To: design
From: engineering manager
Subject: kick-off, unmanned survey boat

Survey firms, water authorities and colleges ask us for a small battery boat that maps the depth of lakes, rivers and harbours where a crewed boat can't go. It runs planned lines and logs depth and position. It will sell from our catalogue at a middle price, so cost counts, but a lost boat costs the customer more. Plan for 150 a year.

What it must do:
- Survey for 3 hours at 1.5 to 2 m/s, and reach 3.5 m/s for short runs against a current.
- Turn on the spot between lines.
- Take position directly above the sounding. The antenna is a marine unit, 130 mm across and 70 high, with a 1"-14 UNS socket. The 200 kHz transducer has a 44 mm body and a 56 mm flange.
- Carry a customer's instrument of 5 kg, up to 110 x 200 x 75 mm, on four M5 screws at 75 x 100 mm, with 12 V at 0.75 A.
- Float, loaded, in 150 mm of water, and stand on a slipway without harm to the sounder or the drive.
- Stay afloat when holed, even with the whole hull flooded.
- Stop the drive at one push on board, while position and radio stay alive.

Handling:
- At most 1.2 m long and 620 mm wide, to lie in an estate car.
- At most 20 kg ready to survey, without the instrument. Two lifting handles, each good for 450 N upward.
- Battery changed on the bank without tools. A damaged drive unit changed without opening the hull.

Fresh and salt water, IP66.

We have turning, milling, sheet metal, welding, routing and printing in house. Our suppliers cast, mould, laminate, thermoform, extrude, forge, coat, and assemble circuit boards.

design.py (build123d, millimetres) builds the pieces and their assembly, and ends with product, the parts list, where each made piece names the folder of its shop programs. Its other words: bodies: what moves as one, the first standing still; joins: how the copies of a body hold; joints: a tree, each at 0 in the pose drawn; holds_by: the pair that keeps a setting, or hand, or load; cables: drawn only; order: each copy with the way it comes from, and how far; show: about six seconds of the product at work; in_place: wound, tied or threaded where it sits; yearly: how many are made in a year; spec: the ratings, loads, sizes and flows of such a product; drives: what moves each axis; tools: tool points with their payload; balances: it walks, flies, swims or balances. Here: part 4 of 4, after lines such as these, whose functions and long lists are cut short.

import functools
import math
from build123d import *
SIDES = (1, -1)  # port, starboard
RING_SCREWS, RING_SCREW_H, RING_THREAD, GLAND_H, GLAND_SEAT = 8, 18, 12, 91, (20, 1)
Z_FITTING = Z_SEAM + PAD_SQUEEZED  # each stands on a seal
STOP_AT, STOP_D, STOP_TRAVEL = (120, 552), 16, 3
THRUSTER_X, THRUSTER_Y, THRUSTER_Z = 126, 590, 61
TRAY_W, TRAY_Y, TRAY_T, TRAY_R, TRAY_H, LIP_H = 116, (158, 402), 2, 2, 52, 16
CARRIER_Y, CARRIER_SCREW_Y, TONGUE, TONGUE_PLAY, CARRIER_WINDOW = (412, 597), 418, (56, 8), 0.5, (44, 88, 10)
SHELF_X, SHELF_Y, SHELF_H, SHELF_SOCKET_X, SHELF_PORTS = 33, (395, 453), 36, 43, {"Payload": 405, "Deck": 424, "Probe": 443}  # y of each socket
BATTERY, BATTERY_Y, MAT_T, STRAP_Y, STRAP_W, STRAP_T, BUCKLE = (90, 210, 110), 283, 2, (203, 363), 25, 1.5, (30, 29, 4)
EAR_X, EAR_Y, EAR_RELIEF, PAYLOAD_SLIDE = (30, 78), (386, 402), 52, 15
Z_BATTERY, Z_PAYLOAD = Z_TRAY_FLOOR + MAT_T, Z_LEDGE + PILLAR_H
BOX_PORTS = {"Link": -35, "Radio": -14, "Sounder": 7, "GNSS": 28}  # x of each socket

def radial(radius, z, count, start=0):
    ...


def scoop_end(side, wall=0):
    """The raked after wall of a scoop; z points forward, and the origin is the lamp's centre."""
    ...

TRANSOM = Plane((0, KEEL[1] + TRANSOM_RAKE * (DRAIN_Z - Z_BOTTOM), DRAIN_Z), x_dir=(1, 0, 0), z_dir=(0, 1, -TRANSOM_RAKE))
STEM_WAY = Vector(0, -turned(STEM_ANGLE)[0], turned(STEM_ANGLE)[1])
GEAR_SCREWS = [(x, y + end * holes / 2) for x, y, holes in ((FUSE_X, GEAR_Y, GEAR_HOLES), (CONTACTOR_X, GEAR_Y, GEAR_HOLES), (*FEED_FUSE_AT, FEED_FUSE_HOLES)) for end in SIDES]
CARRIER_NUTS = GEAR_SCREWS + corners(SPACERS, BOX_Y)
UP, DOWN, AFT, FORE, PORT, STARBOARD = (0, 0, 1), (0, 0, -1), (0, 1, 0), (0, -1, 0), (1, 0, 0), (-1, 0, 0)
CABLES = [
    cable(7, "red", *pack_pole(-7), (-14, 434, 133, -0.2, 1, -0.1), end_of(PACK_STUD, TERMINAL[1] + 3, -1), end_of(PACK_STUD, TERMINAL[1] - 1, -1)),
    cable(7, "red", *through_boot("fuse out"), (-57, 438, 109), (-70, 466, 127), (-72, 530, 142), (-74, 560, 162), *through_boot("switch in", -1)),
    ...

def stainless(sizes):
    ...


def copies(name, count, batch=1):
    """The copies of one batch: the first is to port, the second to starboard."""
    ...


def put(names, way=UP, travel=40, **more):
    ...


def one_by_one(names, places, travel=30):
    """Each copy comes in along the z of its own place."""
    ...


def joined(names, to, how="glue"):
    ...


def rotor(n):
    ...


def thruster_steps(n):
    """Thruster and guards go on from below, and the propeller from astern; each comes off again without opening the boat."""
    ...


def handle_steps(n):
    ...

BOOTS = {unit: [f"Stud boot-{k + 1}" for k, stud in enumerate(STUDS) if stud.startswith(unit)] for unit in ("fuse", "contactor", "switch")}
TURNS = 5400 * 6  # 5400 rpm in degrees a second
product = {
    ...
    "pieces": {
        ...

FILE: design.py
        **{name: {"bought": size} for name, size in {
            "Transducer ring": "ORING 44x2.5", "Housing ring": "ORING 109.5x2.5", "Base ring": "ORING 108x2.5",
            "Mast insert": "INSERT M5x10", "Collar insert": "INSERT M5x10", "Radio insert": "INSERT M4x8", "Carrier insert": "INSERT M4x8", "Pad insert": "INSERT M4x6",
            "Box insert": "INSERT M3x6", "Box washer": "NYLON M4", "Housing gland": "GLAND M12"}.items()},

        # The machine screws of the thrusters, guards, handles and cone go in with medium thread locker, the mast's on wedge-locking washers, and all with barrier paste where they seat in aluminium;
        **stainless({
            "Handle bolt": "ISO7380 M6x16", "Handle washer": "ISO7089 M6", "Clamp screw": "ISO4762 M4x20", "Base screw": "ISO4762 M5x40", "Sounder screw": "ISO4762 M3x20",
            "Housing screw": "ISO10642 M4x16", "Mast screw": "ISO4762 M5x16", "Radio screw": "ISO7380 M4x10", "Set screw": "ISO4026 M3x4",
            "Propeller screw": "ISO7380 M3x10", "Nose screw": "TAPPING 2.9x13", "Arm screw": "TAPPING 2.9x13", "Pad screw": "ISO10642 M4x10",
            "Bracket screw": "ISO7380 M5x12", "Cone screw": "ISO4026 M4x4", "Knob clip": "DIN6799 4", "Controller screw": "ISO7380 M3x8", "Chock screw": "TAPPING 3.5x25",
            "Carrier screw": "ISO7380 M4x10", "Carrier nut": "CLINCH M4", "Standoff": "STANDOFF M3x8", "Gear screw": "ISO7380 M4x8", "Power board screw": "ISO7380 M3x6",
            "Box screw": "ISO7380 M4x10", "Board screw": "ISO7380 M3x6", "Lid screw": "ISO7380 M3x10", "Ledge nut": "CLINCH M3", "Pillar nut": "CLINCH M5",
            "Branch fuse screw": "ISO7380 M3x8"}),
    },
    "bodies": {"hull": ["Hull-1"], "port rotor": rotor(1), "starboard rotor": rotor(2), "stop button": ["Stop button-1"]},
    "joins": [
        # Bonded. ABS and ASA are solvent-welded where their faces are pressed together; the bulkheads' edges and the collar's flange are set in polyurethane adhesive sealant
        *joined(["Deck-1", "Fore bulkhead-1", "Aft bulkhead-1", "Bow foam-1", "Fore foam-1", "Well foot-1", "Drain socket-1"] + copies("Leak probe", 2), "Hull-1"),
        *joined(copies("Stringer", 2) + copies("Runner", 2) + copies("Side foam", 2) + copies("Quarter foam", 2) + copies("Drive plate", 2), "Hull-1"),
        *joined(["Stem foam-1", "Well foam-1"] + copies("Sponson foam", 2), "Hull-1"),
        *joined(["Fore bulkhead-1", "Bulkhead flange-1", "Aft bulkhead-1", "Well collar-1"] + copies("Blind nut", 4) + copies("Hatch nut", 4) + copies("Handle backing", 2), "Deck-1"),
        *[join for n in (1, 2) for join in joined([f"Blind nut-{n}", f"Blind nut-{n + 2}"], f"Handle backing-{n}")],
        *joined(["Bulkhead flange-1", "Cleat-1", "Drain socket-2"] + copies("Stringer", 2), "Fore bulkhead-1"), *joined(copies("Stringer", 2), "Aft bulkhead-1"),
        *joined(copies("Hatch rib", 2), "Hatch-1"), *joined(["Well foot-1", "Well collar-1"], "Well tube-1"), *joined(["Mast-1", "Mast socket-1"], "Mast foot-1"),
        *joined(copies("Lamp", 2) + copies("Handle foot", 4), "Deck-1"), *joined(["Aerial-1", "Sensor socket-1"], "Radio box-1"),
        ["Hatch gasket-1", "Deck-1", "glue"], ["Radio modem-1", "Radio box-1", "glue"], ["Attitude sensor-1", "Sounder module-1", "glue"], ["Battery mat-1", "Tray-1", "glue"],
        *joined(copies("Radio insert", 4), "Radio box-1", "press"), *joined(copies("Box insert", 12), "Electronics box-1", "press"),
        *joined(copies("Mast insert", 4), "Housing-1", "press"), *joined(copies("Collar insert", 4), "Well collar-1", "press"),
        *joined(copies("Carrier nut", len(CARRIER_NUTS)) + copies("Standoff", 4), "Carrier-1", "press"),
        *joined(copies("Ledge nut", 8) + copies("Pillar nut", 2), "Tray-1", "press"),
        *[join for n in (1, 2) for join in ([f"Carrier insert-{n}", f"Stringer-{n}", "press"], *joined(copies("Pad insert", 4, n), f"Nozzle-{n}", "press"))],
        ["Battery plug-1", "Battery-1", "press"], *[[f"Controller plug-{n}", f"Speed controller-{n}", "press"] for n in (1, 2)],
        *joined(["Upright boot-1", *BOOTS["fuse"]], "Fuse-1", "press"), *joined(BOOTS["contactor"], "Contactor-1", "press"), *joined(BOOTS["switch"], "Main switch-1", "press"),
        *joined(copies("Strap", 2), "Battery-1", "tie"),
        # TIG fillet welds on both sides of each guard's bar and post, and over and under each end of the crossbars
        *[join for n in (1, 2) for unit in ("Bracket", "Crossbar") for join in joined(copies("Guard", 2, n), f"{unit}-{n}", "weld")],
        # Handles and thrusters: the bushes are pressed in, the shafts are pressed in on a knurl, and the rest is bonded
        *[join for n in (1, 2) for join in (
            *joined(copies("Handle foot", 2, n) + [f"Grip-{n}"], f"Handle bar-{n}"),
            *joined(copies("Bush", 2, n), f"Stator base-{n}", "press"),
            [f"Stator-{n}", f"Stator base-{n}", "glue"], [f"Magnet ring-{n}", f"Rotor hub-{n}", "glue"], [f"Shaft-{n}", f"Rotor hub-{n}", "press"])],
    ],
    "joints": [
        *[{"name": f"{name} propeller", "type": "hinge", "on": "hull", "moves": f"{name} rotor", "at": [side * THRUSTER_X, THRUSTER_Y, THRUSTER_Z], "axis": [0, side, 0]}
          for name, side in zip(("port", "starboard"), SIDES)],
        {"name": "stop", "type": "slide", "on": "hull", "moves": "stop button", "at": [*STOP_AT, Z_FITTING], "axis": [0, 0, -1], "range": [0, STOP_TRAVEL],
         "holds_by": ["Stop switch-1", "Stop button-1"]},
    ],
    # Direct drive: at 5400 rpm and 4 m/s each propeller takes 0.55 N m of the rated 0.6, which is 310 W, and gives about 40 N. A positive turn drives ahead
    "drives": [{"joint": f"{name} propeller", "by": [f"Stator-{n}", f"Magnet ring-{n}"], "rated": 0.6, "peak": 1.0, "speed": TURNS, "brake": False}
               for n, name in ((1, "port"), (2, "starboard"))],
    # The payload is screwed to its tray, amidships
    "tools": [{"on": "Payload tray-1", "at": [0, BATTERY_Y, Z_PAYLOAD + TRAY_T], "payload_kg": 5}],
    # It floats level with the water at z 120, and at 131 with the payload, 17 under the deck edge. With the bow room or the after room flooded it keeps 30 litres of lift
    # or more, against 22 kg laden; with both flooded, its foam and pieces displace 24.3 litres, and the payload's case 1.6
    "balances": True,
    "cables": CABLES,
    "order": [
        {"put": ["Hull-1"]}, put(copies("Runner", 2), DOWN),
        put(copies("Drive nut", 6)), put(copies("Drive plate", 2)),
        put(copies("Drive socket washer", 2), DOWN), put(copies("Drive socket", 2), DOWN), put(copies("Drive socket nut", 2)),
        put("Drain socket-1", TRANSOM.z_dir), put("Drain washer-1", TRANSOM.z_dir), put("Drain plug-1", TRANSOM.z_dir),
        # The well's foot is pressed on the keel and filleted in the open hull; it is tried with water in the tube
        put("Well foot-1", travel=150), put("Well tube-1", travel=150),
        {"group": "frame", "steps": [
            {"put": ["Fore bulkhead-1"]}, put(["Bulkhead flange-1", "Drain socket-2"], AFT), put(copies("Stringer", 2), AFT), put("Aft bulkhead-1", AFT), put(copies("Carrier insert", 2))]},
        put("@frame", travel=220), put(copies("Leak probe", 2), travel=140),
        put(["Stem foam-1", "Well foam-1"] + copies("Sponson foam", 2), travel=220),
        put(copies("Side foam", 2) + copies("Quarter foam", 2), travel=120), put(["Bow foam-1", "Fore foam-1"], travel=220),
        # The straps are threaded on the bench and stay in the tray; they lie open until the battery is in
        {"group": "tray", "steps": [
            {"put": ["Tray-1"]}, put(copies("Ledge nut", 8) + copies("Pillar nut", 2), DOWN), put("Battery mat-1"), put(copies("Speed controller", 2)), put(copies("Controller screw", 4)),
            put(copies("Pillar", 2)), {"put": copies("Strap", 2), "in_place": "threaded"}]},
        {"put": ["@tray"], "path": [[0, 0, 35], [0, 10, 0], [0, 0, 200]]}, put("Chock-1"), {"put": ["Chock-2"], "path": [[0, 0, 60], [0, 4, 0], [0, 0, 160]]}, put(copies("Chock screw", 4)),
        put("Cleat-1", AFT, 15),
        {"group": "radio", "steps": [
            {"put": ["Radio box-1"]}, put(copies("Radio insert", 4), DOWN), {"put": ["Radio modem-1"], "path": [[0, -12, 0], [0, 0, -60]]},
            put(["Aerial-1", "Sensor socket-1"], STEM_WAY), put(copies("Stem nut", 2), -STEM_WAY, 10)]},
        {"group": "deck", "steps": [
            {"put": ["Deck-1"]}, put(copies("Handle backing", 2), DOWN), put(copies("Blind nut", 4) + copies("Hatch nut", 4), DOWN),
            put("Hatch gasket-1"), put(copies("Lamp", 2), scoop_end(1).z_dir, 30), put(["Stop washer-1", "Vent washer-1"]), put(["Stop switch-1", "Stop button-1"]), put("Vent-1"),
            put(["Stop nut-1", "Vent nut-1"], DOWN, 60), put("Switch washer-1", DOWN), put("Main switch-1", DOWN, 60), put("Switch nut-1"), put(BOOTS["switch"], DOWN),
            put("Radio seal-1"), put("@radio"), put(copies("Radio screw", 4), DOWN)]},
        put("@deck", travel=120),
        # The collar slides down the tube until it lies on the deck, wherever that is. With its notches plugged, the bow room is then tried with air through its drain
        {"group": "collar", "steps": [{"put": ["Well collar-1"]}, put(copies("Collar insert", 4))]}, put("@collar"),
        *[{"put": [name], "path": [[0, 25, 0], [0, 0, 200]]} for name in ("Drain washer-2", "Drain plug-2")],
        # What follows goes in, and comes out again, with the deck bonded on
        *thruster_steps(1), *thruster_steps(2), *handle_steps(1), *handle_steps(2),
        put("Transducer ring-1", travel=200), put("Transducer-1", travel=200), put("Clamp ring-1", travel=200), put(copies("Clamp screw", 4), travel=200),
        {"group": "sounder", "steps": [
            {"put": ["Housing base-1"]}, put("Base ring-1", DOWN),
            {"put": ["Housing ring-1"], "in_place": "opened"},  # it is stretched into its groove
            put("Sounder module-1"), put(copies("Sounder screw", 4)), put("Attitude sensor-1"), put("Housing-1", travel=90),
            *one_by_one(copies("Housing screw", RING_SCREWS), radial(1, 0, RING_SCREWS)), put("Gland washer-1", AFT), put("Housing gland-1", AFT), put(copies("Mast insert", 4)),
            put("Transducer plug-1", DOWN)]},
        put("@sounder"), put(copies("Base screw", 4), travel=140), put(copies("Roof washer", 4)), put(copies("Roof plug", 4)),
        {"group": "electronics", "steps": [
            {"put": ["Electronics box-1"]}, put(copies("Box insert", 12)),
            put(copies("Socket washer", 4), FORE), put([f"{port} socket-1" for port in BOX_PORTS], FORE), put(copies("Socket nut", 4), AFT, 10),
            put(["Control board-1", "GNSS receiver-1"]), put(copies("Board screw", 8))]},
        # The power board is wired while it lies open, before the spacers and the box go on
        {"group": "carrier", "steps": [
            {"put": ["Carrier-1"]}, put(copies("Carrier nut", len(CARRIER_NUTS)) + copies("Standoff", 4), DOWN),
            put([f"{port} socket-1" for port in SHELF_PORTS]), put(copies("Shelf nut", 3), DOWN, 10), put(["Fuse-1", "Contactor-1", "Feed fuse-1"]),
            put(copies("Gear screw", len(GEAR_SCREWS))), put("Power board-1"), put(copies("Power board screw", 4)), put(["Upright boot-1", BOOTS["contactor"][1]]), put(copies("Spacer", 4)),
            put("@electronics", travel=60), put(copies("Box washer", 4)), put(copies("Box screw", 4)), put("Box seal-1"), put("Box lid-1"), put(copies("Lid screw", 4)),
            put("Link plug-1", FORE, 20)]},
        {"put": ["@carrier"], "path": [[0, -TONGUE[1], 0], [0, 0, 27], [0, -105, 0], [0, 0, 20], [0, -85, 0], [0, 0, 150]]}, put(copies("Carrier screw", 2)),
        put([BOOTS["fuse"][0], BOOTS["contactor"][0]], travel=15), put(copies("Branch fuse", 2), travel=170), put(copies("Branch fuse screw", 4)), put(copies("Controller plug", 2)),
        put(["Payload cap-1", "Deck plug-1", "Probe plug-1"]), put([f"{port} plug-1" for port in ("Radio", "Sounder", "GNSS")], FORE, 20),
        {"group": "mast", "steps": [{"put": ["Mast foot-1"]}, put("Mast-1"), put("Mast socket-1", AFT), put("Cone-1"), put(copies("Cone screw", 2), AFT)]},
        {"group": "antenna", "steps": [{"put": ["Antenna base-1", "Antenna dome-1"]}, put("Coax plug-2", DOWN)]},
        put("@mast"), put(copies("Mast washer", 4)), put(copies("Mast screw", 4)), put("@antenna", travel=60),
        put("Battery-1", travel=220), put("Battery plug-1"),
        {"put": ["Payload tray-1"], "path": [[0, PAYLOAD_SLIDE, 0], [0, 0, 110]]}, put(copies("Thumb screw", 2)),
        {"group": "hatch", "steps": [{"put": ["Hatch-1"]}, put(copies("Hatch rib", 2), DOWN), put(copies("Knob", 4)), put(copies("Knob clip", 4), STARBOARD, 10)]},
        {"put": ["@hatch"], "path": [[0, 0, 15], [0, -10, 18], [320, 0, 0]]}, put("Sensor plug-1", STEM_WAY), put("Coax plug-1", AFT),
    ],
    "show": [
        {"light": True, "seconds": 0.6},
        {"move": {"port propeller": 1440, "starboard propeller": 1440}, "seconds": 2, "steady": True},  # along a survey line
        {"move": {"port propeller": 720, "starboard propeller": 2160}, "seconds": 1.2, "steady": True},  # round on the spot
        {"move": {"port propeller": 1800, "starboard propeller": 3240}, "seconds": 1.5, "steady": True},  # the next line
        {"move": {"port propeller": 1440, "starboard propeller": 2880}, "seconds": 0.7},  # astern, to stop
        {"move": {"stop": STOP_TRAVEL}, "seconds": 0.4},
    ],
    "spec": {"size": [1050, 556, 730], "grams": 16500, "volts": 22.2, "watts": 220, "run_hours": 3, "ip": 66,
             "loads": [{"on": f"Handle bar-{n}", "newtons": 450, "way": [0, 0, 1]} for n in (1, 2)]},
}
